Central kitchens with a row of combi ovens still have people draw hot, full trays and carry them to trolleys all day. Our dealers ask for a six-axis robot arm on a floor track, with its own tray tool, that serves a whole row. They install and service it with hand tools, and an exchanged arm must go back without every tray position being taught again.

Oven fronts stand 1,440 mm from the track's middle, and trolleys stand behind it. Extraction hoods forbid anything hung from above. The air is steamy and greasy, and the wrist is hosed down. What touches trays must suit food. People work nearby, so guards and stop buttons must stop the machine safely.

This is a premium product, bought for its uptime. We are machine builders who buy in our castings. Our milling tables are shorter than 3 m, and we can't grind or lap curved gear teeth after hardening.

| Target | Value |
|---|---|
| Volume | 200 a year |
| Payload with tool | 25 kg |
| Reach, first axis to wrist centre | 1,831 mm |
| Trays | Gastronorm 1/1, 530 x 325 mm, up to 12 kg |
| Runners | 299 mm apart; pans 40 mm deep at 65 mm pitch |
| Tray levels | 600 to 1,500 mm above floor |
| Travel; speed | at least 4.5 m; 1 m/s |
| Oven to trolley | within 10 s |
| Repeatability at the tray | ±0.5 mm |
| Floor strip, without the arm | 1.0 x 9.5 m |
| Total mass | at most 1,700 kg |
| Longest piece delivered | 4.5 m |
| Supply | 200 V three-phase, 4 kW |
| Sealing | body IP54, wrist IP67 |
| Stop functions | ISO 13849-1, PL d |

## Design

**From the tray backwards**

The gap between trays settles the tool. Pans 40 deep at a pitch of 65 leave 25 mm, and the runners leave 299 mm. A gripper on the front rim would carry a full tray by one greasy edge, so I go underneath with a flat stainless fork. It is 9.5 mm thick, 16.5 mm over its stops and 297 mm wide, which leaves 1.1 mm a side. Four pegs and two cheeks shut the tray's base in on all sides.

The tray's middle lies 348 mm from the last axis. A 12 kg tray asks 12 x 9.81 x 0.348 = 41 N m of the wrist. The fork, about 3.5 kg, adds at most 12.

With a tray fully in, the wrist stands 1,360 mm from the first axis, just outside the oven. An arm bolted to the floor would cover 2 x √(1,831² - 1,360²) = 2.45 m of the row, too little for 4.5 m of travel. So the arm rides, and the track has to carry its overturning moment.

**A long bed from short pieces**

A 50 mm plate 410 mm wide would make a simple bed, but it weighs 161 kg a metre, or 1.2 t over 7.6 m. I use two rectangular steel tubes, 152 x 102 x 6.35 mm, at about 23 kg a metre each. They stand on eight pairs of feet, at most 1,200 mm apart. The bed comes as one section of 1,520 mm and two of 3,040, bolted and dowelled together.

The longer ones don't fit our mills. The rails therefore sit on flat strips, each as long as its section. After welding and stress relief, both strips and the ledge that locates rail and rack are ground in one clamping. The rails come as 3,600 and 4,000 mm lengths, in opposite order on the two sides, so their joints are staggered and miss the splices.

J2, the shoulder, can peak at 3,000 N m. Across 680 mm between opposite anchors that is 4.4 kN, so the feet are anchored and shimmed once they are level.

The carriage is a 25 mm plate on four ball blocks, and a trailer adds two more under the cabinet. I considered a cabinet on the floor, but then the power and encoder leads of seven motors would flex in the energy chain. With the cabinet aboard, three cables do: mains, safety circuits and network.

A 2.7 kW motor drives a 10:1 gearbox and a 64 mm pinion on a rack: 12 x 10 / 0.032 = 3.75 kN before losses, rated at 3.3. At 1 m/s the motor turns at 2,980 rpm. About 540 kg moves, so a runaway brings 270 J and the drive some 250 more; each pair of buffers takes 900 J. The gearbox sits on a slide that sets the mesh.

**Holding the load at full stretch**

The links are 840 mm and √(890² + 215²) = 916 mm; with 75 mm of shoulder offset they reach 1,831. The shoulder stands 837 mm above the floor, between the lowest and highest tray.

Stretched level, 25 kg at the wrist centre asks 25 x 9.81 x 1.756 = 431 N m of J2. By my estimate the arm's own weight takes the rest of the 1,225 N m that its reducer is rated for. A balancer would relieve it, but would add a moving unit to clean and service. I leave it out and keep the links light.

The first three axes use bought cycloidal reducers, which bring their own main bearings:

| Axis | Ratio | Motor x ratio | Rated | Motor speed at top speed |
|---|---|---|---|---|
| J1, 210°/s | 131 | 1,575 N m | 1,176 N m | 4,590 rpm |
| J2, 210°/s | 121 | 1,730 N m | 1,225 N m | 4,240 rpm |
| J3, 265°/s | 102 | 613 N m | 520 N m | 4,510 rpm |

All three motors may turn at 5,000 rpm. J1's reducer is hollow, for the cables. Its spur wheel runs at 17 m/s, where distortion from a quench would hurt, so both gears start as hardened and tempered 42CrMo4 and their teeth are cut last.

The lower arm, elbow, forearm and wrist housings are sand castings in A356-T6. A welded steel box with 4 mm walls weighs 31 kg per square metre of wall; 7 mm of aluminium weighs 19. Near the shoulder the lower arm sees about 22 MPa at J2's peak, of some 165 at yield; its fatigue is still to be worked out. The T6 temper must stand in the foundry's order. The base is grey iron. The turret is ductile iron, because its lug meets J1's hard stop. That stop is a steel bar, 48 x 24 mm, which yields at 355 x 24 x 48² / 4 = 4.9 kN m and absorbs 2.9 kJ in bending 34°. It is replaced after a crash.

**A wrist with a way through**

Cables pass through J4, and the tool flange is hollow too, both with 57 mm bores. A hollow cycloidal unit like J1's is 250 mm across and weighs 19.5 kg, far too much out here. I use hypoid pairs instead: a thin pinion passes beside the axis and drives a ring around it, at 48:1 for J4 and J5 and 26:1 for J6, each behind a 28:44 spur pair. J6's ring sits on the J5 axis, and a bevel pair turns its drive round the corner.

We can't grind or lap these teeth, so the flanks are polished in the vibrator. I assume a friction of 0.1, at which the J4 and J5 pairs pass only about 47%. J5 then gets 1.91 x 75.4 x 0.47 x 0.96 = 65 N m, against 53 for the full tray. The motors are larger than a ground pair would need; that is the price.

The tilting body hangs from one side arm. A yoke with the same cheek on both sides would be about 280 mm wide, against 200. Shims set 3 to 4 minutes of play at J4 and J5. J6 keeps about 8, which moves the tray's middle by ±0.4 mm.

**Putting it together, and taking it apart**

Bed sections are joined, levelled and anchored; then come rails, rack, carriage, drive and cabinet. The arm stands on an adapter plate with four M16 screws, a round dowel and a diamond pin 300 mm apart. Both pins are pressed in before that plate goes onto the carriage, so no press force passes through the guide blocks' balls. A pin play of 0.04 mm turns an exchanged arm by 0.24 mm at full reach. Axis zeros and link lengths differ between arms too, so each arm's must be measured and loaded into the controller. The J4 and J5 pinions are wound into mesh like screws; J6's goes in before its ring. Grease nipples and plugs, the cabinet's service cover and the backup cells are reached without taking down the arm.

**Against the brief**

- Payload: not shown. At full stretch J2 holds it, on estimate, only with its centre no farther out than the wrist centre, and with nothing spare; no mass may be added beyond the shoulder. The arm's own moment has to be worked out from weighed parts, and reduced if it passes 794 N m. J5 holds 25 kg only within 265 mm of its axis, and J6 within 171 mm. To be tested.
- Reach: met, 1,831 mm.
- Trays and runners: met in size. J5 holds 12 kg on estimate; to be tested.
- Food: what touches trays is stainless steel 304. The wrist's grease must be food-grade, and none is named yet.
- Tray levels: met. The top one, lifted off its runners, needs 1,498 of 1,756 mm from the shoulder.
- Travel: met, 5.4 m with the carriage stopping 100 mm before each buffer.
- Speed: the motor allows 1 m/s. Peak force puts 160 N m on a gearbox rated at 125, so its short-time rating must be confirmed.
- Cycle: planned moves add up to 6.9 s with the trolley close by, and the longest runs come near 10 s, so their starts and stops must be reckoned in; to be tested with a full tray.
- Repeatability: missed by this sum. With the forearm plumb, J4's play can add ±0.2 mm to J6's ±0.4, which makes ±0.6. Both axes' gears must be shimmed closer before release, and how close their unground hypoid teeth can run without binding has to be tested. J1's and the track's play, left out here, must be added. The result and the return of an exchanged arm are to be tested.
- Floor strip: met, about 0.9 x 8.2 m with plug, cables and the chain at its far end.
- Mass: about 1,450 kg by estimate; to be weighed.
- Longest piece: met, a 4.0 m rail.
- Supply: planned for 200 V and 4 kW; to be measured.
- IP54 and IP67: to be tested on the arm. Open louvres would reach neither, so the cabinet's air leaves by a filtered outlet rated IP54 on each side. These filters choke the air flow, so cooling for the cabinet's 600 W isn't secured yet, and the fan's size has to be worked out again. The hood's upright seams have no gasket and must get one, and the cabinet needs a dust and splash test of its own.
- Stops: the bought safety controller is rated PL e; the whole circuit is still to be validated. The guards and the fixed station with stop button, reset and pendant aren't drawn yet.
- Volume: the processes suit 200 a year. Cost: not costed.
- Uptime: not shown; the lives of hypoid teeth, moving cables and all bearings but the hypoid pinions' have to be worked out.
- Hand tools: they do for the screws, but bed and arm need a hoist; to be tried.

J2 to J6 have no hard stops and rely on the controller. If it fails, J2 or J3 can swing the arm past its range and into someone who is teaching trays, so both must get hard stops, sized for a runaway at full speed and load, before any arm is delivered. J2's can sit at the shoulder, but the weight of J3's must be saved elsewhere beyond it. J4 to J6 stay open: they need hard stops too, unless a runaway there is shown to hurt nobody. The wrist gears' losses are the design's weak spot, and their friction must be measured before release. The model doesn't have these changes yet: it still has the present fan and the present play at J4 and J6, and it lacks the seam gaskets, the hard stops on J2 and J3 and the weight saving for J3's.

design.py (build123d, millimetres) builds the pieces and their assembly, and ends with product, the parts list, where each made piece names the folder of its shop programs. Part 1 of 6:

FILE: design.py
"""Six-axis arm of 25 kg payload and 1,831 mm reach on a floor track, with a fork for oven trays."""

import math
from functools import cache
from typing import NamedTuple

from build123d import *


# ---------------------------------------------------------------- Axes

MOUNT_Z = 312  # floor to the base's mounting face
SHOULDER_X, SHOULDER_Z = 75, 525
LOWER_ARM_L = 840
ELBOW_OFFSET = 215
FOREARM_L = 890
FLANGE_L = 90

# Angles count from the arm's zero: lower arm upright, forearm level, facing across the track.
POSE = {"J1": 20, "J2": 25, "J3": 65, "J4": -50, "J5": 0, "J6": -10}
LIMITS = {"J1": (-170, 170), "J2": (-100, 160), "J3": (-235, 85), "J4": (-200, 200), "J5": (-140, 140), "J6": (-270, 270)}
SPEEDS = {"track": 1000, "J1": 210, "J2": 210, "J3": 265, "J4": 420, "J5": 420, "J6": 720}

FLOOR = Pos(0, 0, 0)
BASE = Pos(0, 0, MOUNT_Z)
TURRET = BASE * Rot(0, 0, POSE["J1"])
LOWER_ARM = TURRET * Pos(SHOULDER_X, 0, SHOULDER_Z) * Rot(0, POSE["J2"], 0)
ELBOW = LOWER_ARM * Pos(0, 0, LOWER_ARM_L) * Rot(0, POSE["J3"], 0)
FOREARM = ELBOW * Pos(0, 0, ELBOW_OFFSET) * Rot(POSE["J4"], 0, 0)
WRIST = FOREARM * Pos(FOREARM_L, 0, 0) * Rot(0, POSE["J5"], 0)
FLANGE = WRIST * Rot(POSE["J6"], 0, 0)

# ---------------------------------------------------------------- Standards and features

FIT = 0.04  # taken off every spigot and gear seat
RUN = 0.06  # play inside bought units
PRESS = 0.02  # interference of ball bearings' rings
NIP = 0.2  # a crossed roller bearing stands so far proud, for its retainer to clamp it
SHIM = 0.5  # nominal: each is picked at assembly
SEAT_GAP = 0.02  # left under a ring gear that clamps a bearing: its screws close it, and can't dish the gear
DOWEL_SLIP = 0.03  # a motor plate's two dowels are tight in one piece, and the others are reamed so much over size
DOWEL_POSITION = 0.02  # zone of their holes, which are reamed in the set-up that cuts the joint face
LEAD_IN = 0.5
EDGE_BREAK = 0.3  # on cut edges that a hand meets, where the piece is too large to tumble
FINGER_D = 17
THIN_CORD, CORD, THICK_CORD = 1, 1.5, 2  # O-rings
CORNER_GROOVE, FLAT_GROOVE = 1.4, 0.8  # in cords: a chamfer that squeezes by 18%, a depth that squeezes by 20%
DRILL_POINT = 140
PITCH = {3: 0.5, 4: 0.7, 5: 0.8, 6: 1, 8: 1.25, 10: 1.5, 12: 1.75, 16: 2, 20: 2.5}
CLEARANCE = {3: 3.4, 4: 4.5, 5: 5.5, 6: 6.6, 8: 9, 10: 11, 12: 13.5, 16: 17.5}
COUNTERBORE = {4: 8, 5: 10, 6: 11, 8: 15, 10: 18, 12: 20, 16: 28}
CAP_HEAD = {3: (5.5, 2.5), 4: (7, 3), 5: (8.5, 4), 6: (10, 5), 8: (13, 6), 10: (16, 8), 12: (18, 10), 16: (24, 14)}  # ISO 4762: head, key
BUTTON_HEAD = {4: (7.6, 2.5), 5: (9.5, 3), 6: (10.5, 4), 8: (14, 5)}  # ISO 7380: head, key
HEXAGON = {12: (18, 7.5, 6), 16: (24, 10, 14.8), 20: (30, 12.5, 18)}  # ISO 4017 and 4032 (M12: the thin ISO 4035): flats, head, nut
KEYS = {14: (5, 5, 2.3), 19: (6, 6, 2.8), 24: (8, 7, 3.3), 25: (8, 7, 3.3), 32: (10, 8, 3.3)}  # DIN 6885, by shaft: width, height, depth in the hub
KEYS[66] = KEYS[14]  # the hollow flange's wall takes no deeper key, so it has two

X, Y, Z = Vector(1, 0, 0), Vector(0, 1, 0), Vector(0, 0, 1)
CUT = Mode.SUBTRACT
CENTRE = [(0, 0)]


def xyz(vector):
    return [round(value, 5) + 0 for value in vector]


def facing(origin, normal, x=None):
    """The plane through origin that looks along normal."""
    return Plane(origin, x_dir=x if x is not None else Y if abs(normal.X) > 0.5 else X, z_dir=normal)


def up(z, x=0, y=0):
    return facing((x, y, z), Z)


def down(z, x=0, y=0):
    return facing((x, y, z), -Z)


def reverse(plane, offset=0):
    return facing(plane.offset(offset).origin, -plane.z_dir, plane.x_dir)


def polar(radius, angle):
    return radius * math.cos(math.radians(angle)), radius * math.sin(math.radians(angle))


def circle(d, count, first=0):
    return [polar(d / 2, first + 360 * k / count) for k in range(count)]


def grid(xs, ys):
    return [(x, y) for y in ys for x in xs]


def corners(width, height, x=0, y=0):
    return grid((x - width / 2, x + width / 2), (y - height / 2, y + height / 2))


def outline(points):
    """A sketch through corners (x, y), or (x, y, radius) where they are rounded."""
    spots = [Vector(*p[:2]) for p in points]
    turns = []
    for k, p in enumerate(points):
        here, radius = spots[k], p[2] if len(p) > 2 else 0
        back, ahead = (spots[k - 1] - here).normalized(), (spots[(k + 1) % len(spots)] - here).normalized()
        if radius:
            half = math.radians(back.get_angle(ahead)) / 2
            leg, sag = radius / math.tan(half), radius / math.sin(half) - radius
            turns.append((here + back * leg, here + (back + ahead).normalized() * sag, here + ahead * leg))
        else:
            turns.append((here,))
    edges = []
    for turn, following in zip(turns, turns[1:] + turns[:1]):
        if len(turn) == 3:
            edges.append(Edge.make_three_point_arc(*turn))
        if (following[0] - turn[-1]).length > 1e-6:
            edges.append(Edge.make_line(turn[-1], following[0]))
    return Face(Wire(edges))


def both_sides(half):
    return outline(half + [(-x, *rest) for x, *rest in half[::-1]])


def oblong(x0, x1, y0, y1, radius=0):
    return outline([(x0, y0, radius), (x1, y0, radius), (x1, y1, radius), (x0, y1, radius)])


def centred(size):
    """A disc of that diameter, or an oblong of (width, height, corner radius)."""
    if isinstance(size, tuple):
        return oblong(-size[0] / 2, size[0] / 2, -size[1] / 2, size[1] / 2, *size[2:])
    return Face(Wire.make_circle(size / 2))


def pad(sketch, start, end, plane=Plane.XY, mode=Mode.ADD, at=CENTRE):
    """Extrudes a sketch from start to end above a plane, at each of the places."""
    extrude([plane * Pos(*p, start) * sketch for p in at], amount=end - start, dir=plane.z_dir, mode=mode)


def chamfered(profile):
    """The (radius, z) corners of a turned profile of (diameter, z) or (diameter, z, chamfer)."""
    spots, result = [Vector(p[0] / 2, p[1]) for p in profile], []
    for k, p in enumerate(profile):
        neighbours = spots[k - 1], spots[(k + 1) % len(spots)]
        result += [spots[k] + (n - spots[k]).normalized() * p[2] for n in neighbours] if len(p) > 2 else [spots[k]]
    return [(p.X, p.Y) for p in result]


def spun(points, plane=Plane.XY, mode=Mode.ADD):
    """Revolves corners of (radius, z) or (radius, z, fillet) about a plane's normal."""
    revolve(plane * Rot(90, 0, 0) * outline(points), Axis(plane.origin, plane.z_dir), mode=mode)


def turned(profile, plane=Plane.XY, mode=Mode.ADD):
    spun(chamfered(profile), plane, mode)


def sleeve(bore, d, start, end, chamfer=LEAD_IN):
    return [(bore, start, chamfer), (d, start, chamfer), (d, end, chamfer), (bore, end, chamfer)]


class Holes(NamedTuple):
    """Holes that enter the metal from a plane. With a thread's length, d is the thread's size."""

    plane: Plane
    points: list
    d: float
    depth: float
    thread: float = 0
    sink: tuple = ()  # counterbore: diameter, depth
    ream: bool = False
    fine: float = 0  # pitch, if it isn't the coarse one
    tip: float = DRILL_POINT
    unreamed: float = 1  # what is left as drilled, under the reamer

    @property
    def pitch(self):
        return self.fine or PITCH[self.d]

    @property
    def drill(self):
        return round(self.d - self.pitch + 0.01, 1) if self.thread else round(self.d - 0.2, 1) if self.ream else self.d

    @property
    def point(self):
        return self.tip if self.drill <= 25 else 180

    def cut(self):
        point = self.drill / 2 / math.tan(math.radians(self.point / 2))
        steps = [self.sink] if self.sink else []
        if self.thread or self.ream:
            steps.append((self.d, self.thread or self.depth - self.unreamed))
        profile, level = [(0, 0)], 0
        for d, depth in steps + [(self.drill, self.depth)]:
            profile, level = profile + [(d, level), (d, -depth)], -depth
        with BuildPart() as tool:
            turned(profile + [(0, level - point)])
        with Locations(*[self.plane * Pos(*p) for p in self.points]):
            add(tool.part, mode=CUT)

    def threads(self):
        return [{"male": False, "d": self.d, "pitch": self.pitch, "from": xyz(self.plane.from_local_coords((*p, 0))), "to": xyz(self.plane.from_local_coords((*p, -self.thread)))} for p in self.points]


def tapped(plane, points, size, length, fine=0):
    """Tapped holes, drilled three pitches deeper than the thread."""
    return Holes(plane, points, size, length + 3 * (fine or PITCH[size]), length, fine=fine)


class Pocket(NamedTuple):
    """Metal milled away above a plane, which becomes the floor."""

    plane: Plane
    size: object  # diameter, or (width, height, corner radius)
    height: float
    cored: float = 0  # diameter that is open already
    seat: bool = False  # H7, with a lead-in
    free: bool = False  # a face with nothing standing round it
    lead: float = LEAD_IN

    def cut(self):
        if self.seat and self.lead:
            d, h = self.size, self.height
            turned([(0, 0), (d, 0), (d, h - self.lead), (d + 2 * self.lead, h), (0, h)], self.plane, CUT)
        else:
            pad(centred(self.size), 0, self.height, self.plane, CUT)


def seat(mouth, d, depth, cored=0, cord=0):
    """An H7 bore that goes into the face mouth; with a cord, its chamfer takes an O-ring."""
    return Pocket(mouth.offset(-depth), d, depth, cored, seat=True, lead=CORNER_GROOVE * cord or LEAD_IN)


def ring_recess(face, d):
    """The recess of an O-ring that seals against a flat face."""
    return Pocket(face.offset(-FLAT_GROOVE * THICK_CORD), d, FLAT_GROOVE * THICK_CORD)


def machine(features):
    for feature in features:
        feature.cut()


def break_edges(plate):
    """Chamfers a plate on both faces: its outline, and the openings that a finger enters."""
    levels = plate.faces().filter_by(Plane.XY).group_by(Axis.Z)
    rims = [wire for face in levels[0] + levels[-1] for wire in face.wires() if wire.length > math.pi * FINGER_D]
    chamfer([edge for rim in rims for edge in rim.edges()], EDGE_BREAK)


class Bolts(NamedTuple):
    """A screwed joint. The plane is the joint face, and looks from the tapped piece to the heads."""

    plane: Plane
    points: list
    size: int
    length: float
    grip: float
    standard: str = "ISO4762"

    def taps(self, through=0):
        pitch = PITCH[self.size]
        if through:
            return Holes(self.plane, self.points, self.size, through + 3.5 * pitch + 1, through + 2 * pitch + 0.5)
        return tapped(self.plane, self.points, self.size, self.length - self.grip + 2 * pitch)

    def holes(self, thickness=0):
        """Clearance holes, counterbored if the piece is thicker than the grip."""
        sink = (COUNTERBORE[self.size], thickness - self.grip) if thickness else ()
        return Holes(self.plane.offset(thickness or self.grip), self.points, CLEARANCE[self.size], (thickness or self.grip) + 0.5, sink=sink)

    def within(self, plane):
        """The same joint, for a unit that stands on that plane."""
        return self._replace(plane=Plane(plane * self.plane.location))

    def places(self, *frames):
        return [frame * (self.plane * Pos(*p, self.grip)) for frame in frames for p in self.points]


class Fold(NamedTuple):
    """Sheet bent along z: one face follows the points, and the metal lies to their left."""

    points: list
    thickness: float
    radius: float

    def section(self):
        spots = [Vector(*p) for p in self.points]
        normals = [Z.cross((b - a).normalized()) for a, b in zip(spots, spots[1:])]
        near, far = [], []
        for spot, before, after in zip(spots, normals[:1] + normals, normals + normals[-1:]):
            turn = before.cross(after).Z
            other = spot + (before + after) * (self.thickness / (1 + before.dot(after)))
            bent = abs(turn) > 1e-6
            near.append((spot.X, spot.Y, bent * (self.radius + self.thickness * (turn > 0))))
            far.append((other.X, other.Y, bent * (self.radius + self.thickness * (turn < 0))))
        return outline(near + far[::-1])

    def break_edges(self, sheet):
        """Chamfers both ends and both free edges, on either face."""
        levels, tips = sheet.edges().group_by(Axis.Z), (self.points[0], self.points[-1])
        ends = [edge for edge in levels[0] + levels[-1] if not math.isclose(edge.length, self.thickness, abs_tol=1e-4)]
        free = [edge for edge in sheet.edges().filter_by(Axis.Z) if any(math.dist(xyz(edge.center())[:2], tip) < 2 * self.thickness for tip in tips)]
        chamfer(ends + free, EDGE_BREAK)


def eased(rows, count):
    """Rows at even steps of their first size, on curves that never overshoot the given ones."""
    rates = [[(v - u) / (b[0] - a[0]) for u, v in zip(a, b)] for a, b in zip(rows, rows[1:])]
    slopes = [rates[0], *([2 * p * q / (p + q) if p * q > 0 else 0 for p, q in zip(a, b)] for a, b in zip(rates, rates[1:])), rates[-1]]
    for i in range(count):
        x = rows[0][0] + (rows[-1][0] - rows[0][0]) * i / (count - 1)
        k = max(k for k, row in enumerate(rows[:-1]) if row[0] <= x)
        h = rows[k + 1][0] - rows[k][0]
        t = (x - rows[k][0]) / h
        weights = (1 + 2 * t) * (1 - t) ** 2, t * t * (3 - 2 * t), t * (1 - t) ** 2 * h, t * t * (t - 1) * h
        yield [sum(w * v for w, v in zip(weights, values)) for values in zip(rows[k], rows[k + 1], slopes[k], slopes[k + 1])]


def limb(rows, parting, count, draft=2, plane=Plane.XY):
    """Lofts a cast limb along x through rows of (x, y0, y1, z0, z1, corner radius); its sides lean in from the parting."""
    sections = []
    for x, y0, y1, z0, z1, r in eased(rows, count):
        above, below = (math.tan(math.radians(draft)) * abs(z - parting) for z in (z1, z0))
        section = outline([(y1, parting), (y1 - above, z1, r), (y0 + above, z1, r), (y0, parting), (y0 + below, z0, r), (y1 - below, z0, r)])
        sections.append(plane * Plane.YZ.offset(x).location * section)
    loft(sections)


def ridge(origin, normal, pull, draft=1.5):
    """Gives a casting's end its draft: it falls away from the parting on both sides."""
    for side in (1, -1):
        split(bisect_by=Plane(origin, z_dir=normal + pull * side * math.tan(math.radians(draft))), keep=Keep.BOTTOM)


def flank(module, teeth, backlash):
    """(radius, half the tooth's angle) at the root, and at the foot, middle and tip of a 20 degree involute."""
    pitch = module * teeth / 2
    base, root, tip = pitch * math.cos(math.radians(20)), pitch - 1.25 * module, pitch + module

    def involute(r):
        angle = math.acos(min(base / r, 1))
        return math.tan(angle) - angle

    half = (math.pi * module / 2 - backlash) / (2 * pitch) + involute(pitch)
    return [(r, math.degrees(half - involute(r))) for r in (root, max(base, root), pitch, tip)]


class Gear(NamedTuple):
    module: float
    teeth: int
    start: float
    end: float

    @property
    def pitch_d(self):
        return self.module * self.teeth

    @property
    def tip_d(self):
        return self.module * (self.teeth + 2)

    @property
    def backlash(self):
        return 0.06 * self.module

    def cut(self):
        """The gaps between the teeth; a tooth stands on +x."""
        step = 360 / self.teeth
        side = flank(self.module, self.teeth, self.backlash)
        left, right = [polar(r, a) for r, a in side], [polar(r, step - a) for r, a in side]
        with BuildSketch() as gap:
            with BuildLine():
                ThreePointArc(*left[1:])
                ThreePointArc(*right[1:])
                Polyline(left[3], polar(self.tip_d / 2 + self.module, step / 2), right[3])
                Polyline(*dict.fromkeys([left[1], left[0], right[0], right[1]]))
            make_face()
        extrude([Pos(0, 0, self.start) * Rot(0, 0, k * step) * gap.face() for k in range(self.teeth)], amount=self.end - self.start, dir=Z, mode=CUT)


def keyway(bore, start, end, both=False):
    width, _, depth = KEYS[bore]
    reach = bore / 2 + depth
    pad(oblong(-reach if both else 0, reach, -width / 2, width / 2), start, end, mode=CUT)


def fitted_key(shaft, start, end):
    """The key that comes in a bought shaft."""
    width, _, depth = KEYS[shaft]
    pad(oblong(-width / 2, width / 2, start, end, width / 2), 0, shaft / 2 + depth - 0.3, Plane.YZ)


def hexagon(flats):
    return outline(circle(flats / math.cos(math.radians(30)), 6))


def male(d, start, end, pitch=0):
    return {"male": True, "d": d, "pitch": pitch or PITCH[d], "from": [0, 0, start], "to": [0, 0, end]}


def female(d, start, end, pitch=0):
    return male(d, start, end, pitch) | {"male": False}


# ---------------------------------------------------------------- Standard parts

CLIP_LEG, CLIP_WIDTH, CLIP_REACH = 2, 15, 9  # P-clip: both legs, band, bundle to screw
STANDOFF = {3: (5.5, 6, 6), 6: (10, 10, 12)}  # by thread: flats, stud, tapped depth
EYE_SHANK = 17
GLAND_THREAD, GLAND_HEIGHT, DRAIN_THREAD = 10, 30, 8
NIPPLE_THREAD, PLUG_L = 5.5, 8
CLINCH = {5: (6.4, 8.7, 2), 6: (8.7, 11, 4)}  # self-clinching nuts: hole, diameter, height
UNION_THREAD, UNION_HEIGHT, UNION_HOLE, HOSE_D = 20, 10, 12.3, 4
# Plugs by name: width, height, depth in the socket
PLUGS = {
    "M23 6": (28, 28, 12), "M17 6": (21, 21, 10), "M12 6": (15, 15, 9), "Mini-Fit 2x3": (13.8, 9.6, 9), "Micro-Fit 2x3": (9.9, 6.9, 6),
    "RJ45": (13.5, 13, 13), "D-sub 37": (69.9, 15, 6), "heavy-duty 40": (73, 43, 12),
    "pluggable 5.08 2": (10.2, 15, 8), "pluggable 5.08 3": (15.3, 15, 8), "pluggable 5.08 4": (20.3, 15, 8), "pluggable 5.08 6": (30.5, 15, 8),
}


@cache
def make_screw(standard, size, length):
    with BuildPart() as screw:
        turned([(0, 0), (size, 0), (size, -length, min(0.12 * size, 0.6)), (0, -length)])
        if standard == "ISO4017":
            pad(hexagon(HEXAGON[size][0]), 0, HEXAGON[size][1])
        elif standard == "ISO7380":
            (head, key), height = BUTTON_HEAD[size], 0.55 * size
            turned([(0, 0), (head, 0), (head, 0.15 * height), (0.85 * head, 0.6 * height), (0.5 * head, height), (0, height)])
            pad(hexagon(key), 0.4 * height, height, mode=CUT)
        else:
            head, key = CAP_HEAD[size]
            turned([(0, 0), (head, 0), (head, size, 0.1 * size), (0, size)])
            pad(hexagon(key), 0.45 * size, size, mode=CUT)
    return screw.part


def make_nut(size):
    flats, _, height = HEXAGON[size]
    with BuildPart() as nut:
        pad(hexagon(flats), 0, height)
        Hole(size / 2)
    return nut.part


def make_dowel(d, length):
    with BuildPart() as dowel:
        pad(centred(d), 0, length)
        chamfer(dowel.edges().filter_by(GeomType.CIRCLE), 0.1 * d)
    return dowel.part


def make_diamond_pin(bore, height, land, shank):
    """Its head stands on its shoulder, and is relieved to two lands: they locate along x, and give way along y."""
    head, (d, length), slope = bore - FIT, shank, math.tan(math.radians(35))
    tip = (math.sqrt(head**2 - land**2) + land / slope) / 2
    with BuildPart() as pin:
        turned([(0, -length), (d + PRESS, -length, 0.1 * d), (d + PRESS, 0), (head, 0), (head, height, 0.1 * bore), (0, height)])
        pad(centred(2 * bore) - outline([(tip, 0), (0, tip * slope), (-tip, 0), (0, -tip * slope)]), 0, height, mode=CUT)
    return pin.part


def make_ring(profile, cuts=()):
    """A turned piece, with what is drilled and milled into it."""
    with BuildPart() as ring:
        turned(profile)
        machine(cuts)
    return ring.part


def make_plate(sketch, thickness, cuts=()):
    """A flat piece, with what is drilled and milled into it."""
    with BuildPart() as plate:
        pad(sketch, 0, thickness)
        machine(cuts)
    return plate.part


@cache
def make_bearing_ring(bearing, outer):
    """One ring of a bearing of (bore, outside, width); the row of balls or rollers is a ridge on the inner one."""
    bore, d, width = bearing
    between, row = (bore + d) / 2 + (RUN if outer else 0), min((d - bore) / 10, width / 4)
    gap, rim = (1, d) if outer else (-1, bore)
    with BuildPart() as ring:
        track = [(between, width / 2 + row), (between + 2 * row, width / 2), (between, width / 2 - row)]
        turned([(rim, 0, 0.3), (rim, width, 0.3), (between + gap, width), (between, width - 1), *track, (between, 1), (between + gap, 0)])
    return ring.part


def make_seal(shaft, d, width):
    """A rubber-cased lip seal, 0.2 over its bore, open toward z = 0."""
    wall = (d - shaft) / 4
    with BuildPart() as seal:
        turned([(d + 0.2, 0, 0.3), (d + 0.2, width), (shaft + wall, width), (shaft, 2), (shaft, 1), (shaft + wall, 1), (shaft + 2 * wall, width - 1.5), (d - wall, width - 1.5), (d - wall, 0)])
    return seal.part


def make_o_ring(d, cord, z):
    """Unsqueezed, with d across the middle of its cord."""
    with BuildPart() as ring:
        with Locations((0, 0, z)):
            Torus(d / 2, cord / 2)
    return ring.part


def make_spring_pin(d, length):
    return make_ring(sleeve(0.6 * d, d + 0.08, 0, length, 0.07 * d))


def make_clinch_nut(size):
    hole, d, height = CLINCH[size]
    return make_ring([(size, -0.9), (hole, -0.9), (hole, 0), (d, 0), (d, height), (size, height)])


def clinch_holes(face, points, size, thickness):
    return Holes(face, points, CLINCH[size][0], thickness + 0.5)


def make_grease_plug():
    """DIN 906 M10 x 1, flush."""
    with BuildPart() as plug:
        turned([(0, 0), (10, 0), (10, -PLUG_L, 0.6), (0, -PLUG_L)])
        pad(hexagon(5), -4, 0, mode=CUT)
    return plug.part


def make_standoff(size, length):
    flats, stud, depth = STANDOFF[size]
    with BuildPart() as standoff:
        pad(hexagon(flats), 0, length)
        pad(centred(size), -stud, 0)
        pad(centred(size), length - depth, length, mode=CUT)
    return standoff.part


def make_eye_bolt():
    """DIN 580 M10."""
    with BuildPart() as eye:
        turned([(0, -EYE_SHANK), (10, -EYE_SHANK, 0.6), (10, 0), (25, 0), (25, 4), (16, 8), (0, 8)])
        with Locations((0, 0, 23.5)):
            Torus(17.5, 5, rotation=(0, 90, 0))
    return eye.part


def make_grease_nipple():
    """DIN 71412 A M6."""
    with BuildPart() as nipple:
        turned([(2, -NIPPLE_THREAD), (6, -NIPPLE_THREAD), (6, 3), (4.5, 5), (6.5, 8), (4.5, 10), (2, 10)])
        pad(hexagon(7), 0.5, 3.5)
    return nipple.part


def clip_centre(d):
    return Vector(-d / 2 - CLIP_REACH, 0, d / 2 + CLIP_LEG)


def make_clip(d):
    """DIN 3016 lined P-clip: the screw on z, the bundle along y."""
    across = facing(clip_centre(d), Y)
    with BuildPart() as clip:
        pad(oblong(clip_centre(d).X + 2, CLIP_WIDTH / 2, -CLIP_WIDTH / 2, CLIP_WIDTH / 2), 0, CLIP_LEG)
        pad(centred(d + 2 * CLIP_LEG - 0.2), -CLIP_WIDTH / 2, CLIP_WIDTH / 2, across)
        pad(centred(d), -CLIP_WIDTH, CLIP_WIDTH, across, CUT)
        pad(centred(CLEARANCE[6]), 0, CLIP_LEG, mode=CUT)
    return clip.part


def clip_seat(centre, normal, along, d):
    """Where a P-clip is screwed down, to hold a bundle above that point of a face."""
    side = along.normalized().cross(normal)
    return facing(Vector(centre) - side * clip_centre(d).X, normal, side)


CLIP_BOLT = Bolts(Plane.XY, CENTRE, 6, 12, CLIP_LEG, "ISO7380")
COVER_WALL = 3  # formed covers
COVER_WASHER = (6.4, 18, 1.6)
COVER_BOLT = Bolts(Plane.XY, CENTRE, 6, 12, COVER_WALL + COVER_WASHER[2], "ISO7380")


def make_gland(thread, bore):
    with BuildPart() as gland:
        turned([(0, -GLAND_THREAD), (thread, -GLAND_THREAD, 0.6), (thread, 0), (thread + 4, 0), (thread + 4, GLAND_HEIGHT, 2), (0, GLAND_HEIGHT)])
        pad(hexagon(thread + 5), 0, 7)
        Hole(bore / 2)
    return gland.part


def make_drain():
    """Water leaves by the cross hole in its head, which no jet can enter straight."""
    with BuildPart() as drain:
        turned([(0, -DRAIN_THREAD), (12, -DRAIN_THREAD, 0.6), (12, 0), (0, 0)])
        pad(hexagon(17), 0, 9)
        pad(centred(6), -DRAIN_THREAD, 7, mode=CUT)
        pad(centred(3), -12, 12, facing((0, 0, 5), Y), CUT)
    return drain.part


def make_grommet(bore, hole, panel):
    with BuildPart() as grommet:
        turned([(bore, -2, 0.5), (hole + 4, -2, 1), (hole + 4, 0), (hole, 0), (hole, panel), (hole + 6, panel), (hole + 6, panel + 3, 1), (bore, panel + 3, 0.5)])
    return grommet.part


def make_air_union():
    """Push-in bulkhead union, M12 x 1."""
    with BuildPart() as union:
        pad(centred(12), -UNION_THREAD, UNION_HEIGHT)
        pad(hexagon(15), 0, 5)
        Hole(HOSE_D / 2)
    return union.part


def mouth(face, plug):
    """The mouth of a socket that stands on a face."""
    return face.offset(PLUGS[plug][2] + 2)


def socket(face, plug):
    width, height, depth = PLUGS[plug]
    for grow, start, mode in ((3, -5, Mode.ADD), (0.4, 1.5, CUT)):
        pad(centred(width + grow if width == height else (width + grow, height + grow)), start, depth + 2, face, mode)
    if min(width, height) > 12 and not plug.startswith("pluggable"):
        pad(centred(width - 8 if width == height else (width - 8, height - 8)), 0, depth + 1, face)  # the contacts' insert


# ---------------------------------------------------------------- Servo motors


class Servo(NamedTuple):
    """A braked servo motor with an absolute encoder: flange face on z = 0, shaft toward -z, sockets toward +x."""

    name: str
    torque: float
    grams: int
    square: float
    flange: float
    spigot: tuple  # diameter, height
    bolt: tuple  # circle, size, length
    shaft: tuple  # diameter, length
    ends: tuple  # where stator, brake and encoder end
    cap: float
    plugs: tuple  # power, encoder
    flush: bool = False  # its sockets are let into the frame

    @property
    def bolts(self):
        return Bolts(Plane.XY, circle(self.bolt[0], 4, 45), self.bolt[1], self.bolt[2], self.flange)

    @property
    def sockets(self):
        stator, brake, encoder = self.ends
        power, signal = [self.square / 2 - PLUGS[plug][2] - 1.5 for plug in self.plugs] if self.flush else (self.square / 2 - 10, self.cap / 2)
        return facing((power, 0, (stator + brake) / 2), X), facing((signal, 0, (brake + encoder) / 2), X)

    @property
    def cover_taps(self):
        return tapped(up(self.ends[1]), corners(0.4 * self.square, self.square - 24), 6, 12)

    @property
    def shaft_tap(self):
        return tapped(down(-self.shaft[1]), CENTRE, 6, 16)

    @property
    def large(self):
        return self.square >= 100

    @property
    def gland(self):
        """The middle of the O-ring's groove in a small motor's flange, whose spigot is too short to share with one."""
        return self.spigot[0] + 5

    def section(self):
        """Square, with a channel down each corner for the flange screws."""
        half, notch = self.square / 2, polar(self.bolt[0] / 2, 45)[0] - self.bolt[1]
        quarter = [Vector(half, notch - 4), Vector(half - 4, notch), Vector(notch + 3, notch), Vector(notch, notch + 3), Vector(notch, half - 4), Vector(notch - 4, half)]
        return outline([tuple(p.rotate(Axis.Z, angle))[:2] for angle in (0, 90, 180, 270) for p in quarter])


MAIN_MOTOR = Servo("AC servo motor 130 mm, 200 V, 2.7 kW, 12 N m, 5000 rpm, 24 V brake, absolute encoder", 12, 13500, 130, 13, (110, 6), (145, 8, 25), (24, 55), (150, 195, 235), 84, ("M23 6", "M12 6"))
SHOULDER_MOTOR = MAIN_MOTOR._replace(name="AC servo motor 130 mm, 200 V, 3 kW, 14.3 N m, 5000 rpm, 24 V brake, absolute encoder", torque=14.3, grams=15000, ends=(170, 215, 255))
ELBOW_MOTOR = Servo("AC servo motor 100 mm, 200 V, 1.5 kW, 6 N m, 5000 rpm, 24 V brake, absolute encoder", 6, 6200, 100, 12, (95, 6), (115, 6, 25), (19, 55), (115, 150, 185), 66, ("Mini-Fit 2x3", "Micro-Fit 2x3"))
ROLL_MOTOR = Servo("AC servo motor 80 mm, 200 V, 750 W, 2.39 N m, 6000 rpm, 24 V brake, absolute encoder", 2.39, 3000, 80, 8, (70, 3), (90, 5, 35), (14, 30), (82, 114, 140), 68, ("M17 6", "M12 6"))
WRIST_MOTOR = Servo("AC servo motor 60 mm, 200 V, 600 W, 1.91 N m, 6000 rpm, 24 V brake, absolute encoder", 1.91, 2100, 60, 7, (50, 3), (70, 4, 16), (14, 30), (103, 133, 158), 50, ("Mini-Fit 2x3", "Micro-Fit 2x3"), True)
END_SHIELD = 8
# Size of each motor's phase wires, their amps over a work cycle (three quarters of rated), and the brake's amps
MOTOR_LEADS = dict.fromkeys(("track", "J1", "J2"), ("2.5 mm2", 10, 0.6)) | {"J3": ("0.75 mm2", 5, 0.45)} | dict.fromkeys(("J4", "J5", "J6"), ("0.5 mm2", 3.3, 0.25))
PHASE_CABLE_D = {"2.5 mm2": 4, "0.75 mm2": 2.7, "0.5 mm2": 2.4}  # single-core torsion cable: a 600 V fluoropolymer core under a PUR jacket of 0.5 or more


def rotor_profile(motor, play=0, gap=0):
    """Shaft, magnet drum, brake disc and code disc; with play and gap, the room that they turn in."""
    (d, length), (stator, brake, _) = motor.shaft, motor.ends
    discs = [(0.5 * motor.square, motor.flange, stator - END_SHIELD), (0.55 * motor.square, stator + 8, stator + 13), (0.6 * motor.cap, brake + 6, brake + 8)]
    profile = [(0, -length), (d + play, -length, LEAD_IN)]
    for across, start, end in discs:
        profile += [(d + play, start - play), (across + gap, start - play), (across + gap, end + play), (d + play, end + play)]
    return profile[:-1] + [(0, profile[-1][1])]


@cache
def make_stator(motor):
    with BuildPart() as stator:
        pad(centred((motor.square, motor.square, motor.square / 12)), 0, motor.flange)
        pad(motor.section(), motor.flange, motor.ends[0])
        turned([(0, 0), (motor.spigot[0] - FIT, 0), (motor.spigot[0] - FIT, -motor.spigot[1], LEAD_IN), (0, -motor.spigot[1])])
        turned(rotor_profile(motor, RUN, 1), mode=CUT)
        motor.bolts.holes().cut()
        if not motor.large:
            pad(centred(motor.gland + CORNER_GROOVE * CORD) - centred(motor.gland - CORNER_GROOVE * CORD), 0, FLAT_GROOVE * CORD, mode=CUT)
    return stator.part


@cache
def make_rotor(motor):
    with BuildPart() as rotor:
        turned(rotor_profile(motor))
        fitted_key(motor.shaft[0], 2 - motor.shaft[1], -0.25 * motor.shaft[1])
        if motor.large:
            motor.shaft_tap.cut()
    return rotor.part


@cache
def make_brake(motor):
    with BuildPart() as brake:
        pad(motor.section(), *motor.ends[:2])
        chamfer(brake.edges().group_by(Axis.Z)[0], 0.8)
        socket(motor.sockets[0], motor.plugs[0])
        turned(rotor_profile(motor, RUN, 1), mode=CUT)
        if motor.large:
            motor.cover_taps.cut()
    return brake.part


@cache
def make_encoder(motor):
    with BuildPart() as encoder:
        pad(centred(motor.cap), *motor.ends[1:])
        fillet(encoder.edges().group_by(Axis.Z)[-1], 3)
        socket(motor.sockets[1], motor.plugs[1])
        turned(rotor_profile(motor, RUN, 1), mode=CUT)
    return encoder.part


class Pinion(NamedTuple):
    """A keyed pinion with a set screw in its hub, in the frame of the shaft's flange."""

    gear: Gear
    bore: float
    hub: float
    hub_end: float
    screw: int

    @property
    def profile(self):
        tip, start, end = self.gear.tip_d, self.gear.start, self.gear.end
        return [(self.bore, start, LEAD_IN), (tip, start, 0.3), (tip, end, 0.3), (self.hub, end), (self.hub, self.hub_end, LEAD_IN), (self.bore, self.hub_end, LEAD_IN)]

    @property
    def screw_hole(self):
        wall = (self.hub - self.bore) / 2
        return tapped(facing((0, self.hub / 2, (self.gear.end + self.hub_end) / 2), Y), CENTRE, self.screw, wall + 3)

    @property
    def screw_place(self):
        return self.screw_hole.plane.offset(self.screw + 2 - (self.hub - self.bore) / 2).location


def make_pinion(pinion):
    with BuildPart() as wheel:
        turned(pinion.profile)
        pinion.gear.cut()
        keyway(pinion.bore, pinion.gear.start, pinion.hub_end)
        pinion.screw_hole.cut()
    return wheel.part


def make_set_screw(size):
    """ISO 4026, 2 mm longer than it is thick."""
    with BuildPart() as screw:
        turned([(0, 0), (size, 0), (size, -size - 2, 0.12 * size), (0, -size - 2)])
        pad(hexagon(size / 2), -size / 2, 0, mode=CUT)
    return screw.part


# ---------------------------------------------------------------- Cycloidal reducers


class Reducer(NamedTuple):
    """A two-stage cycloidal reducer with its main bearings and lip seal: output face on z = 0, input side toward +z."""

    name: str
    ratio: float
    rated: float
    grams: int
    output: float
    body: float
    flange: tuple  # diameter, from, to
    length: float
    bore: float
    case_bolt: tuple  # circle, count, size, length
    output_bolt: tuple  # circle, count, size, length, grip

    @property
    def case_bolts(self):
        d, count, size, length = self.case_bolt
        return Bolts(down(self.flange[2]), circle(d, count, 180 / count), size, length, self.flange[2] - self.flange[1])

    @property
    def output_bolts(self):
        d, count, size, length, grip = self.output_bolt
        return Bolts(down(0), circle(d, count), size, length, grip)

    @property
    def o_ring_z(self):
        return self.flange[2] + 8


SCREW_RING_T = 4.76  # a hard ring spreads the load of the output screws over the lower arm's aluminium

J1_REDUCER = Reducer("hollow cycloidal reducer RV-120C, 36.75 to 1, 1176 N m, tilting moment 3920 N m", 36.75, 1176, 19500, 175, 199, (250, 24, 42), 72, 71, (233, 14, 10, 35), (142, 9, 12, 45, 25))
J2_REDUCER = Reducer("cycloidal reducer RV-125N, 121 to 1, 1225 N m", 121, 1225, 13900, 160, 186, (222, 14, 28), 68, 42, (204, 16, 8, 30), (128, 12, 12, 45, 20 + SCREW_RING_T))
J3_REDUCER = Reducer("cycloidal reducer RV-60N, 102.17 to 1, 600 N m", 102.17, 600, 8900, 130, 150, (183, 14, 28), 66, 42, (166, 16, 8, 30), (104, 12, 10, 40, 20 + SCREW_RING_T))
O_RING_GROOVE = (FLAT_GROOVE * THICK_CORD, 2.8)  # in the case: depth, width
INPUT_GEAR_D, INPUT_GEAR_Z = 40, (-82, -11)
INPUT_BOLT = Bolts(down(-MAIN_MOTOR.shaft[1]), CENTRE, 6, 40, -MAIN_MOTOR.shaft[1] - INPUT_GEAR_Z[0])


def carrier_profile(reducer, play=0):
    """The output carrier, with its two angular-contact bearings as ridges."""
    d, profile = reducer.output - FIT + play, []
    for z in (16, reducer.length - 10):
        profile += [(d, z - 4), (d + 8, z), (d, z + 4)]
    return [(reducer.bore, 0, LEAD_IN), (d, 0, LEAD_IN), *profile, (d, reducer.length), (reducer.bore, reducer.length, LEAD_IN)]


def make_reducer_case(reducer):
    (flange, start, end), body, (depth, width) = reducer.flange, reducer.body - FIT, O_RING_GROOVE
    with BuildPart() as case:
        turned([(reducer.output - 2, 7), (body, 7, 1), (body, start), (flange, start, 1), (flange, end, LEAD_IN), (body, end), (body, reducer.length, 1), (reducer.output - 2, reducer.length)])
        turned(carrier_profile(reducer, RUN), mode=CUT)
        pad(centred(flange) - centred(reducer.body - 2 * depth), -width / 2, width / 2, up(reducer.o_ring_z), CUT)
        reducer.case_bolts.holes().cut()
    return case.part


def make_reducer_carrier(reducer):
    with BuildPart() as carrier:
        turned(carrier_profile(reducer))
        if reducer is J1_REDUCER:
            turned(centre_hub_profile(RUN), mode=CUT)
        reducer.output_bolts.taps().cut()
    return carrier.part


def make_input_gear(motor):
    """The reducer's sun gear, keyed and screwed to the motor's shaft."""
    (start, end), (bore, length) = INPUT_GEAR_Z, motor.shaft
    with BuildPart() as gear:
        turned([(CLEARANCE[6], start), (INPUT_GEAR_D, start, 2), (INPUT_GEAR_D, end, 1), (bore, end, LEAD_IN), (bore, -length), (CLEARANCE[6], -length)])
        keyway(bore, -length, end)
    return gear.part


# ---------------------------------------------------------------- Track

MODULE_L = 1520  # the pattern of screws; a bed section is two of these
SECTION_L = 2 * MODULE_L
BED_START = -820
BED_L = MODULE_L + 2 * SECTION_L
BED_END = BED_START + BED_L
MODULE_Y = [BED_START + k * MODULE_L for k in range(BED_L // MODULE_L)]
SECTION_Y = MODULE_Y[1::2]
SPLICE_Y = [BED_START, *SECTION_Y, BED_END]

RAIL_X, RAIL_Z = 175, 220
RAIL_W, RAIL_H, RAIL_WAIST, RAIL_PITCH = 28, 26, 20.5, 80  # profile rail size 30, ISO 12090
BLOCK_H, BLOCK_W, BLOCK_BODY, BLOCK_L, BLOCK_STEEL, BLOCK_FLANGE, BLOCK_GAP = 42, 90, 58, 97.4, 70, 16, 6
BLOCK_HOLES = corners(72, 52)
STRIP_X, STRIP_W, STRIP_T, STRIP_STOCK = 158, 88.9, 12.2, 0.5  # stock: what is ground off the welded section
RAIL_LENGTHS = (3600, 4000)  # in opposite order on the two sides: both rails bridge each splice, and no two blocks meet a joint together
BEAM_X, BEAM_W, BEAM_H, BEAM_WALL, BEAM_R = 155, 101.6, 152.4, 6.35, 12.7
BEAM_TOP = RAIL_Z - STRIP_T
BEAM_Z = BEAM_TOP - BEAM_H
BED_INSIDE, BED_OUTSIDE = BEAM_X - BEAM_W / 2, BEAM_X + BEAM_W / 2
RAIL_BOLTS = Bolts(Plane.XY, grid([0], range(RAIL_PITCH // 2, MODULE_L, RAIL_PITCH)), 8, 25, 14)

DRIVE_X, DRIVE_Y = -90, 720
SLIDE_SIZE, SLIDE_T, SLIDE_SUNK, SLIDE_RANGE = (136, 200, 10), 16, 6, 4  # the gearbox's slide, which sets the mesh
TRACK_PINION = Pinion(Gear(2, 32, -74, -50), 32, 48, -36, 6)
RACK_LINE = DRIVE_X - TRACK_PINION.gear.pitch_d / 2
RACK_SIZE, RACK_SCREW_PITCH = 24, 190
RACK_BOLTS = Bolts(Plane.XY, grid([RACK_LINE - 12.5], range(RACK_SCREW_PITCH // 2, MODULE_L, RACK_SCREW_PITCH)), 6, 25, 15)
DATUM_X, LEDGE_T = (RAIL_W / 2 - RAIL_X, RACK_LINE + TRACK_PINION.gear.module - RACK_SIZE), 3.175  # the master rail and the rack lie against this ledge

PLATE_T = 19.05  # feet, splices and end plates
FOOT_PITCH, FOOT_END = 1200, 320
FOOT_Y = [BED_START + FOOT_END, BED_START + MODULE_L - FOOT_END] + [y + FOOT_END + k * FOOT_PITCH for y in SECTION_Y for k in range(3)]
FEET = [Pos(0, y, 0) * Rot(0, 0, angle) for y in FOOT_Y for angle in (0, 180)]
FOOT_X, FOOT_W, FOOT_Z = (125, 380), 220, BEAM_Z - PLATE_T
JACK_AT, ANCHOR_AT = (340, -60), (340, 65)
JACK_L, ANCHOR_L = 110, 95
PAD_SIZE, PAD_T = (130, 290, 6), 12.7
SHIM_PACK, ANCHOR_WASHER = (75, 75, 5), (17, 30, 3)  # once the bed is level, each anchor clamps its foot on shims
GUSSET_T, GUSSET_H = 9.53, 78
JACK_BOLT = Bolts(up(PAD_T), [JACK_AT], 20, JACK_L, JACK_L, "ISO4017")
JACK_TAP = JACK_BOLT._replace(plane=up(PLATE_T)).taps(PLATE_T)

TOP_COVER_X, TOP_COVER_Z, TOP_COVER_T, TOP_COVER_GAP = (-52, 126), 252, 4.76, 30
RIB_T, RIB_PITCH = 15.88, 600
LONG_RIBS = [FOOT_END + k * RIB_PITCH for k in range(5)]
SHORT_RIBS = [MODULE_L / 2 + k * RIB_PITCH for k in (-1, 0, 1)]
RIB_Y = [BED_START + y for y in SHORT_RIBS] + [start + y for start in SECTION_Y for y in LONG_RIBS]
RIB_Z = (BEAM_Z + BEAM_R, BEAM_TOP - BEAM_R)
RIB_HORN = (-30, 90)
TOP_COVER_SCREW_X = (-10, 70)
RIB_TAPS = tapped(facing((0, TOP_COVER_Z, RIB_T / 2), Y), grid(TOP_COVER_SCREW_X, [0]), 6, 14)
SPLICE_POINTS = corners(120, 70, y=BEAM_Z + BEAM_H / 2)
SPLICE_BOLTS = Bolts(facing((0, 0, 0), -Y), SPLICE_POINTS, 16, 55, PLATE_T, "ISO4017")
SPLICE_DOWEL = (12, 30)
SPLICE_DOWELS = grid((-85, 85), [BEAM_Z + BEAM_H / 2])
SPLICE_CUTS = [Holes(up(PLATE_T), SPLICE_POINTS, CLEARANCE[16], PLATE_T + 1), Holes(up(PLATE_T), SPLICE_DOWELS, SPLICE_DOWEL[0], PLATE_T + 3, ream=True)]
END_PLATE_TOP = 330
# A runaway brings 270 J, and the drive 250 J more over the buffers' stroke; a pair takes 900 J. The controller stops the carriage 100 before them.
BUFFER_D, BUFFER_L, BUFFER_STUD = 70, 70, (12, 16)
BUFFER_X, BUFFER_Z = 165, 292
BUFFER_POINTS = grid((-BUFFER_X, BUFFER_X), [BUFFER_Z])
STRIKER_SIZE, STRIKER_T = (76, BUFFER_D, 6), 12.7
BED_EARTH = up(PLATE_T, -150, 100)
END_PLATE_CUTS = [*SPLICE_CUTS, tapped(BED_EARTH, CENTRE, 5, 9), tapped(up(PLATE_T), BUFFER_POINTS, BUFFER_STUD[0], PLATE_T + 4)]

CARRIAGE_T = 25
CARRIAGE_Z = RAIL_Z + BLOCK_H
DECK_Z = CARRIAGE_Z + CARRIAGE_T
CARRIAGE_W, CARRIAGE_Y, TRAILER_Y = 450, (-260, 900), (1340, 1540)
CARRIAGE_BLOCKS = grid((-RAIL_X, RAIL_X), (-170, 440))
TRAILER_BLOCKS = grid((-RAIL_X, RAIL_X), [1440])
STRIKER_BOLTS = Bolts(Plane.XY, grid((-20, 20), [CARRIAGE_Z + CARRIAGE_T / 2 - BUFFER_Z]), 8, 20, 4.5)
TRAVEL = (BED_START + BUFFER_L + STRIKER_T - CARRIAGE_Y[0], BED_END - BUFFER_L - STRIKER_T - TRAILER_Y[1])
CABINET_FLOOR_T = 6.35
CABINET_FLOOR_Z = DECK_Z + CABINET_FLOOR_T

CHAIN_X, CHAIN_W, CHAIN_H, CHAIN_R, CHAIN_PITCH, CHAIN_SIDE, CHAIN_BAR = -261, 70, 45, 100, 62.5, 8, 4
CHAIN_FIXED_Y, CHAIN_BEND_Y, CHAIN_MOVING_Y = 2750, 4680, 1720
CHAIN_SAG, CHAIN_NOTCH = 70, 9
CHAIN_POST, CHAIN_TONGUE, CHAIN_BUNDLE = 50, 70, 18.5
CHAIN_TOP = CABINET_FLOOR_Z + CHAIN_POST + CHAIN_H / 2  # centre lines of the two runs
CHAIN_LOW = CHAIN_TOP - 2 * CHAIN_R
CHAIN_BOLTS = Bolts(up(CHAIN_TOP - CHAIN_H / 2), corners(50, 20, CHAIN_X, CHAIN_MOVING_Y - 25), 6, 12, CHAIN_BAR, "ISO7380")
TROUGH_L, TROUGH_W, TROUGH_H = 2480, 110, 48
TROUGH_FOLD = Fold([(-TROUGH_W / 2, TROUGH_H), (-TROUGH_W / 2, 0), (TROUGH_W / 2, 0), (TROUGH_W / 2, TROUGH_H)], 1.9, 2.5)
TROUGH_Z = CHAIN_LOW - CHAIN_H / 2 - TROUGH_FOLD.thickness
TROUGH_Y = [-60 + k * TROUGH_L for k in range(3)]
TROUGH_SEATS, TROUGH_SCREW_X = (290, 900, 1720), (-42, 42)
OUTRIGGER_Y = [start + y for start in TROUGH_Y for y in TROUGH_SEATS]
CHAIN_ANCHOR_Y = OUTRIGGER_Y[3]
OUTRIGGER_LEG, OUTRIGGER_WALL, OUTRIGGER_L = 38.1, 6.35, 110
TROUGH_BOLTS = Bolts(up(TROUGH_Z, CHAIN_X), grid(TROUGH_SCREW_X, [y for y in OUTRIGGER_Y if y != CHAIN_ANCHOR_Y]), 5, 10, TROUGH_FOLD.thickness, "ISO7380")
CHAIN_ANCHOR_BOLTS = Bolts(up(TROUGH_Z, CHAIN_X), grid(TROUGH_SCREW_X, [CHAIN_ANCHOR_Y]), 5, 12, TROUGH_FOLD.thickness + CHAIN_BAR, "ISO7380")
OUTRIGGER_TAPS = tapped(down(0, CHAIN_X + BED_OUTSIDE), grid(TROUGH_SCREW_X, [0]), 5, OUTRIGGER_WALL + 2)


def across(y, x=0, z=0):
    """The place of a plate or section that stands across the track, from y toward the near end."""
    return facing((x, y, z), -Y).location


def top_cover_bolts(ribs):
    return Bolts(Plane.XY, grid(TOP_COVER_SCREW_X, ribs), 6, 16, TOP_COVER_T, "ISO7380")


def make_beam(length):
    with BuildPart() as beam:
        with BuildSketch():
            RectangleRounded(BEAM_W, BEAM_H, BEAM_R)
            RectangleRounded(BEAM_W - 2 * BEAM_WALL, BEAM_H - 2 * BEAM_WALL, BEAM_R - BEAM_WALL, mode=CUT)
        extrude(amount=length)
    return beam.part


def strip_taps(length, rack):
    rows = [(RAIL_BOLTS, STRIP_X - RAIL_X), (RACK_BOLTS, STRIP_X)] if rack else [(RAIL_BOLTS, RAIL_X - STRIP_X)]
    return [bolts.within(up(0, x, y)).taps(STRIP_T) for bolts, x in rows for y in range(0, length, MODULE_L)]


def make_strip(length, rack):
    """The seat of a rail, or of rail and rack, as long as its beam and stitch-welded to it. Both seats of a section and their ledge are ground in one clamping."""
    with BuildPart() as strip:
        Box(STRIP_W, length, STRIP_T, align=(Align.CENTER, Align.MIN, Align.MAX))
        if rack:
            pad(oblong(*DATUM_X, 0, length), 0, STRIP_STOCK, up(0, STRIP_X))
        machine(strip_taps(length, rack))
    return strip.part


def ledge_holes(length):
    return Holes(up(LEDGE_T), grid([sum(DATUM_X) / 2], range(RACK_SCREW_PITCH // 2, length, RACK_SCREW_PITCH)), 9, LEDGE_T + 1)


def make_ledge(length):
    """Lies on the strip's land, and is plug-welded flush through its holes before its sides are ground."""
    return make_plate(oblong(*DATUM_X, 0, length), LEDGE_T, [ledge_holes(length)])


def make_rib():
    (low, high), (left, right) = RIB_Z, RIB_HORN
    with BuildPart() as rib:
        pad(outline([(-BED_INSIDE, low), (BED_INSIDE, low), (BED_INSIDE, high), (right, high, 8), (right, TOP_COVER_Z), (left, TOP_COVER_Z), (left, high, 8), (-BED_INSIDE, high)]), 0, RIB_T)
        pad(centred((130, 66, 33)), 0, RIB_T, mode=CUT, at=[(0, (low + high) / 2)])
        RIB_TAPS.cut()
    return rib.part

def make_splice_plate():
    return make_plate(oblong(-BED_INSIDE, BED_INSIDE, *RIB_Z), PLATE_T, SPLICE_CUTS)


def make_end_plate(deburred=True):
    with BuildPart() as plate:
        pad(oblong(-BED_OUTSIDE, BED_OUTSIDE, BEAM_Z, END_PLATE_TOP, 15), 0, PLATE_T)
        with Locations((0, END_PLATE_TOP - 40)):
            Hole(15)  # for a lifting hook
        if deburred:
            break_edges(plate)
        machine(END_PLATE_CUTS)
    return plate.part


def make_foot():
    return make_plate(oblong(*FOOT_X, -FOOT_W / 2, FOOT_W / 2, 10), PLATE_T, [Holes(up(PLATE_T), [ANCHOR_AT], 20, PLATE_T), JACK_TAP])


def make_gusset():
    reach = FOOT_X[1] - BED_OUTSIDE - 12
    return make_plate(outline([(0, BEAM_R), (BEAM_R, 0), (reach, 0), (reach, 10), (20, GUSSET_H), (0, GUSSET_H)]), GUSSET_T)


def make_floor_pad():
    with BuildPart() as plate:
        pad(centred(PAD_SIZE), 0, PAD_T)
        with Locations((0, ANCHOR_AT[1])):
            Hole(CLEARANCE[16] / 2)
    return plate.part


def make_anchor():
    """What stands above the floor of an M16 wedge anchor."""
    return make_ring([(0, 0), (16, 0), (16, ANCHOR_L, 1), (0, ANCHOR_L)])


def make_shim_pack():
    """Shims that are pushed under a levelled foot, before its anchor is set."""
    return make_plate(centred(SHIM_PACK) - centred(16.2), FOOT_Z - PAD_T)


def make_buffer():
    size, length = BUFFER_STUD
    return make_ring([(0, -length), (size, -length, 0.6), (size, 0), (BUFFER_D, 0), (BUFFER_D, BUFFER_L, 5), (0, BUFFER_L)])


STRIKER_CUTS = [STRIKER_BOLTS.holes(STRIKER_T)]


def make_striker():
    return make_plate(centred(STRIKER_SIZE), STRIKER_T, STRIKER_CUTS)


def make_top_cover(length, ribs, deburred=True):
    with BuildPart() as cover:
        pad(oblong(*TOP_COVER_X, TOP_COVER_GAP, length - TOP_COVER_GAP, 4), 0, TOP_COVER_T)
        if deburred:
            break_edges(cover)
        top_cover_bolts(ribs).holes().cut()
    return cover.part


def rail_section(play=0):
    wide, narrow = RAIL_W / 2 + play, RAIL_WAIST / 2 + play
    half = [(wide, 0), (wide, 0.45 * RAIL_H), (narrow, 0.58 * RAIL_H), (narrow, 0.68 * RAIL_H), (wide, 0.8 * RAIL_H), (wide, RAIL_H - 1 + play), (wide - 1, RAIL_H + play)]
    return both_sides(half)


def make_rail(length):
    with BuildPart() as rail:
        pad(rail_section(), -length, 0, Plane.XZ)
        RAIL_BOLTS.holes(RAIL_H)._replace(points=grid([0], range(RAIL_PITCH // 2, length, RAIL_PITCH)), sink=(14, RAIL_H - RAIL_BOLTS.grip)).cut()
    return rail.part


BLOCK_TAPS = Holes(up(BLOCK_H), BLOCK_HOLES, 10, BLOCK_FLANGE + 1, BLOCK_FLANGE)


def make_guide_block():
    with BuildPart() as block:
        pad(centred((BLOCK_BODY, BLOCK_STEEL)), BLOCK_GAP, BLOCK_H)
        pad(centred((BLOCK_W, BLOCK_STEEL)), BLOCK_H - BLOCK_FLANGE, BLOCK_H)
        pad(centred((BLOCK_BODY - 2, BLOCK_L, 2)), BLOCK_GAP, BLOCK_H - 2)  # end caps and wipers
        pad(rail_section(RUN), -BLOCK_L, BLOCK_L, Plane.XZ, CUT)
        BLOCK_TAPS.cut()
    return block.part


def make_rack():
    """Module 2 rack, with a gap toward the pinion. It comes in lengths that are butted."""
    module = TRACK_PINION.gear.module
    pitch, lean = math.pi * module, math.tan(math.radians(20))
    tip, root = RACK_LINE + module, RACK_LINE - 1.25 * module
    wide, narrow = pitch / 4 + module * lean, pitch / 4 - 1.25 * module * lean
    gaps = [DRIVE_Y + k * pitch for k in range(int((BED_START - DRIVE_Y) / pitch) + 1, int((BED_END - DRIVE_Y) / pitch))]
    teeth = [p for y in gaps for p in ((tip, y - wide), (root, y - narrow), (root, y + narrow), (tip, y + wide))]
    with BuildPart() as rack:
        pad(outline([(tip - RACK_SIZE, BED_START), (tip, BED_START), *teeth, (tip, BED_END), (tip - RACK_SIZE, BED_END)]), 0, RACK_SIZE)
        RACK_BOLTS._replace(points=[(x, start + y) for start in MODULE_Y for x, y in RACK_BOLTS.points]).holes(RACK_SIZE).cut()
    return rack.part


def make_outrigger():
    """A length of angle under the trough, welded end-on to the beam; z points down."""
    half = OUTRIGGER_LEG / 2
    with BuildPart() as angle:
        pad(oblong(-half, half, 0, OUTRIGGER_LEG), -OUTRIGGER_L, 0, Plane.YZ)
        pad(oblong(OUTRIGGER_WALL - half, half, OUTRIGGER_WALL, OUTRIGGER_LEG), -OUTRIGGER_L, 0, Plane.YZ, CUT)
        OUTRIGGER_TAPS.cut()
    return angle.part


def make_trough(deburred=True):
    with BuildPart() as trough:
        pad(TROUGH_FOLD.section(), 1 - TROUGH_L, -1)
        if deburred:
            TROUGH_FOLD.break_edges(trough)
        Holes(facing((0, TROUGH_FOLD.thickness, 0), Y), grid(TROUGH_SCREW_X, TROUGH_SEATS), CLEARANCE[5], 3).cut()
    return trough.part


def chain_links():
    """The chain from the side, as it lies: a band that is notched at each hinge, and two cross bars to a link."""
    with BuildLine() as path:
        Line((CHAIN_FIXED_Y, CHAIN_LOW), (CHAIN_BEND_Y, CHAIN_LOW))
        CenterArc((CHAIN_BEND_Y, CHAIN_LOW + CHAIN_R), CHAIN_R, -90, 180)
        Spline((CHAIN_BEND_Y, CHAIN_TOP), ((CHAIN_BEND_Y + CHAIN_MOVING_Y) / 2, CHAIN_TOP - CHAIN_SAG), (CHAIN_MOVING_Y, CHAIN_TOP), tangents=[-X, -X])
    line, half = path.wire(), CHAIN_H / 2
    links = round(line.length / CHAIN_PITCH)
    hinges = [(line @ (k / links), Z.cross(line % (k / links)) * (half - CHAIN_NOTCH)) for k in range(links + 1)]
    edges, bars = {1: [], -1: []}, []
    for (a, notch), (b, last_notch) in zip(hinges, hinges[1:]):
        along = (b - a).normalized()
        for side in edges:
            out = Z.cross(along) * side
            edges[side] += [a + notch * side, a + along * CHAIN_NOTCH + out * half, b - along * CHAIN_NOTCH + out * half] + [b + last_notch * side] * (b is hinges[-1][0])
            bars.append(Plane((a + b) / 2 + out * (half - CHAIN_BAR / 2 - 1), x_dir=along, z_dir=Z) * centred((CHAIN_PITCH / 2, CHAIN_BAR)))
    return outline([(p.X, p.Y) for p in edges[1] + edges[-1][::-1]]), bars


def make_chain_run(moving):
    """The chain's lying run, or its bend and travelling run, with a clamping tongue at its end."""
    (band, bars), half = chain_links(), CHAIN_H / 2
    side_view, level = Plane.YZ.offset(CHAIN_X), CHAIN_LOW + half + 2
    end = up(CHAIN_TOP, CHAIN_X, CHAIN_MOVING_Y) if moving else up(CHAIN_LOW, CHAIN_X, CHAIN_FIXED_Y)
    width = CHAIN_W + 4 if moving else TROUGH_W - 10
    with BuildPart() as run:
        pad(band, -CHAIN_W / 2, CHAIN_SIDE - CHAIN_W / 2, side_view)
        pad(band, CHAIN_W / 2 - CHAIN_SIDE, CHAIN_W / 2, side_view)
        split(bisect_by=up(level), keep=Keep.TOP if moving else Keep.BOTTOM)
        extrude([side_view.offset(1 - CHAIN_W / 2) * bar for bar in bars if (bar.center().Y > level + half if moving else bar.center().X < CHAIN_BEND_Y and bar.center().Y < level)], amount=CHAIN_W - 2, dir=X)
        pad(oblong(-width / 2, width / 2, -CHAIN_TONGUE, CHAIN_NOTCH - 1), -half, CHAIN_BAR - half, end)
        pad(oblong(-15, 15, -CHAIN_TONGUE, 15 - CHAIN_TONGUE), -half, 15, end)
        pad(centred(CHAIN_BUNDLE), 0, CHAIN_TONGUE, facing(end.origin, -Y), CUT)
        (CHAIN_BOLTS if moving else CHAIN_ANCHOR_BOLTS).holes().cut()
    return run.part


# ---------------------------------------------------------------- Carriage and track drive

GEARBOX = "planetary gearbox 115 mm, 10 to 1, 125 N m"
GEARBOX_RATIO, GEARBOX_D, GEARBOX_L, GEARBOX_FLANGE, GEARBOX_SPIGOT = 10, 112, 140, (120, 12), (90, 10)
SLIDE_SEAT = up(-SLIDE_SUNK, DRIVE_X, DRIVE_Y)
SLIDE_BOLTS = Bolts(Plane.XY, corners(90, 170), 10, 30, SLIDE_T)
GEARBOX_SEAT = SLIDE_SEAT.offset(DECK_Z + SLIDE_T)
GEARBOX_BOLTS = Bolts(Plane.XY, circle(140, 4, 45), 8, 25, GEARBOX_FLANGE[1])
GEARBOX_TAPS = MAIN_MOTOR.bolts.within(up(GEARBOX_L)).taps()
GEARBOX_SPLIT = 70  # planet carrier below, sun and clamping hub above
TRACK_MOTOR_SEAT = GEARBOX_SEAT.offset(GEARBOX_L)
OILER_AT, OILER_THREAD = (RACK_LINE, TRAILER_Y[1] - 50), 10
# The oiler stands behind the service cover. A hose leads its oil to a felt pinion that runs on the drive's pinion, so each tooth that works gets some
FELT_PINION, FELT_AXLE_D, FELT_STUD = Gear(2, 18, -39, -15), 12, (8, 12)
FELT_SEAT = up(-CARRIAGE_T, DRIVE_X, DRIVE_Y + (TRACK_PINION.gear.pitch_d + FELT_PINION.pitch_d) / 2)
OIL_PORT, OIL_ELBOW_THREAD = facing((0, 22, -7), Y), 7  # the mouth of a swivel fitting under the carriage
OIL_ELBOW_SEAT = facing((*OILER_AT, -CARRIAGE_T), Z, -X)
OIL_CLIPS = [clip_seat((x, y, -CARRIAGE_T), -Z, Y, HOSE_D) for x, y in ((DRIVE_X, CARRIAGE_Y[1] - 20), (DRIVE_X - 20, TRAILER_Y[0] + 20))]

ADAPTER_SIZE, ADAPTER_T = (450, 400, 12), MOUNT_Z - DECK_Z
ADAPTER_BOLTS = Bolts(Plane.XY, grid((-200, 200), (-100, 30, 160)), 12, 25, 11)
BASE_BOLTS = Bolts(Plane.XY, corners(300, 300), 16, 50, 30)
BASE_DOWEL, BASE_DOWELS = (12, 30), [(115, -150), (115, 150)]
DIAMOND_LAND, DIAMOND_SHANK = 2.5, (8, 18)  # the second is a diamond pin: it takes 0.1 of error in the holes' distance, so any base fits any plate
CABINET_BOLTS = Bolts(Plane.XY, grid((-195, 60), (620, 870)), 8, 20, CABINET_FLOOR_T)
TRAILER_BOLTS = CABINET_BOLTS._replace(points=grid((-90, 90), [1490]) + grid((-152, 152), [1005]))
STRUT_W = 60  # two struts of the trailer butt on the carriage, and pass the buffers' blow by the cabinet
NEAR_STRIKERS, FAR_STRIKERS = [[facing((x, y, z - DECK_Z), way, Z.cross(way)) for x, z in BUFFER_POINTS] for y, way in ((CARRIAGE_Y[0], -Y), (TRAILER_Y[1], Y))]
BASE_DRAIN = Holes(Plane.XY, [(-80, 0)], 10, CARRIAGE_T + 1)
POWER_CABLE_D, SIGNAL_CABLE_D = 21, 12
DECK_CLIPS = [clip_seat((-150, 235, 0), Z, X, POWER_CABLE_D), clip_seat((-150, 262, 0), Z, -X, SIGNAL_CABLE_D)]
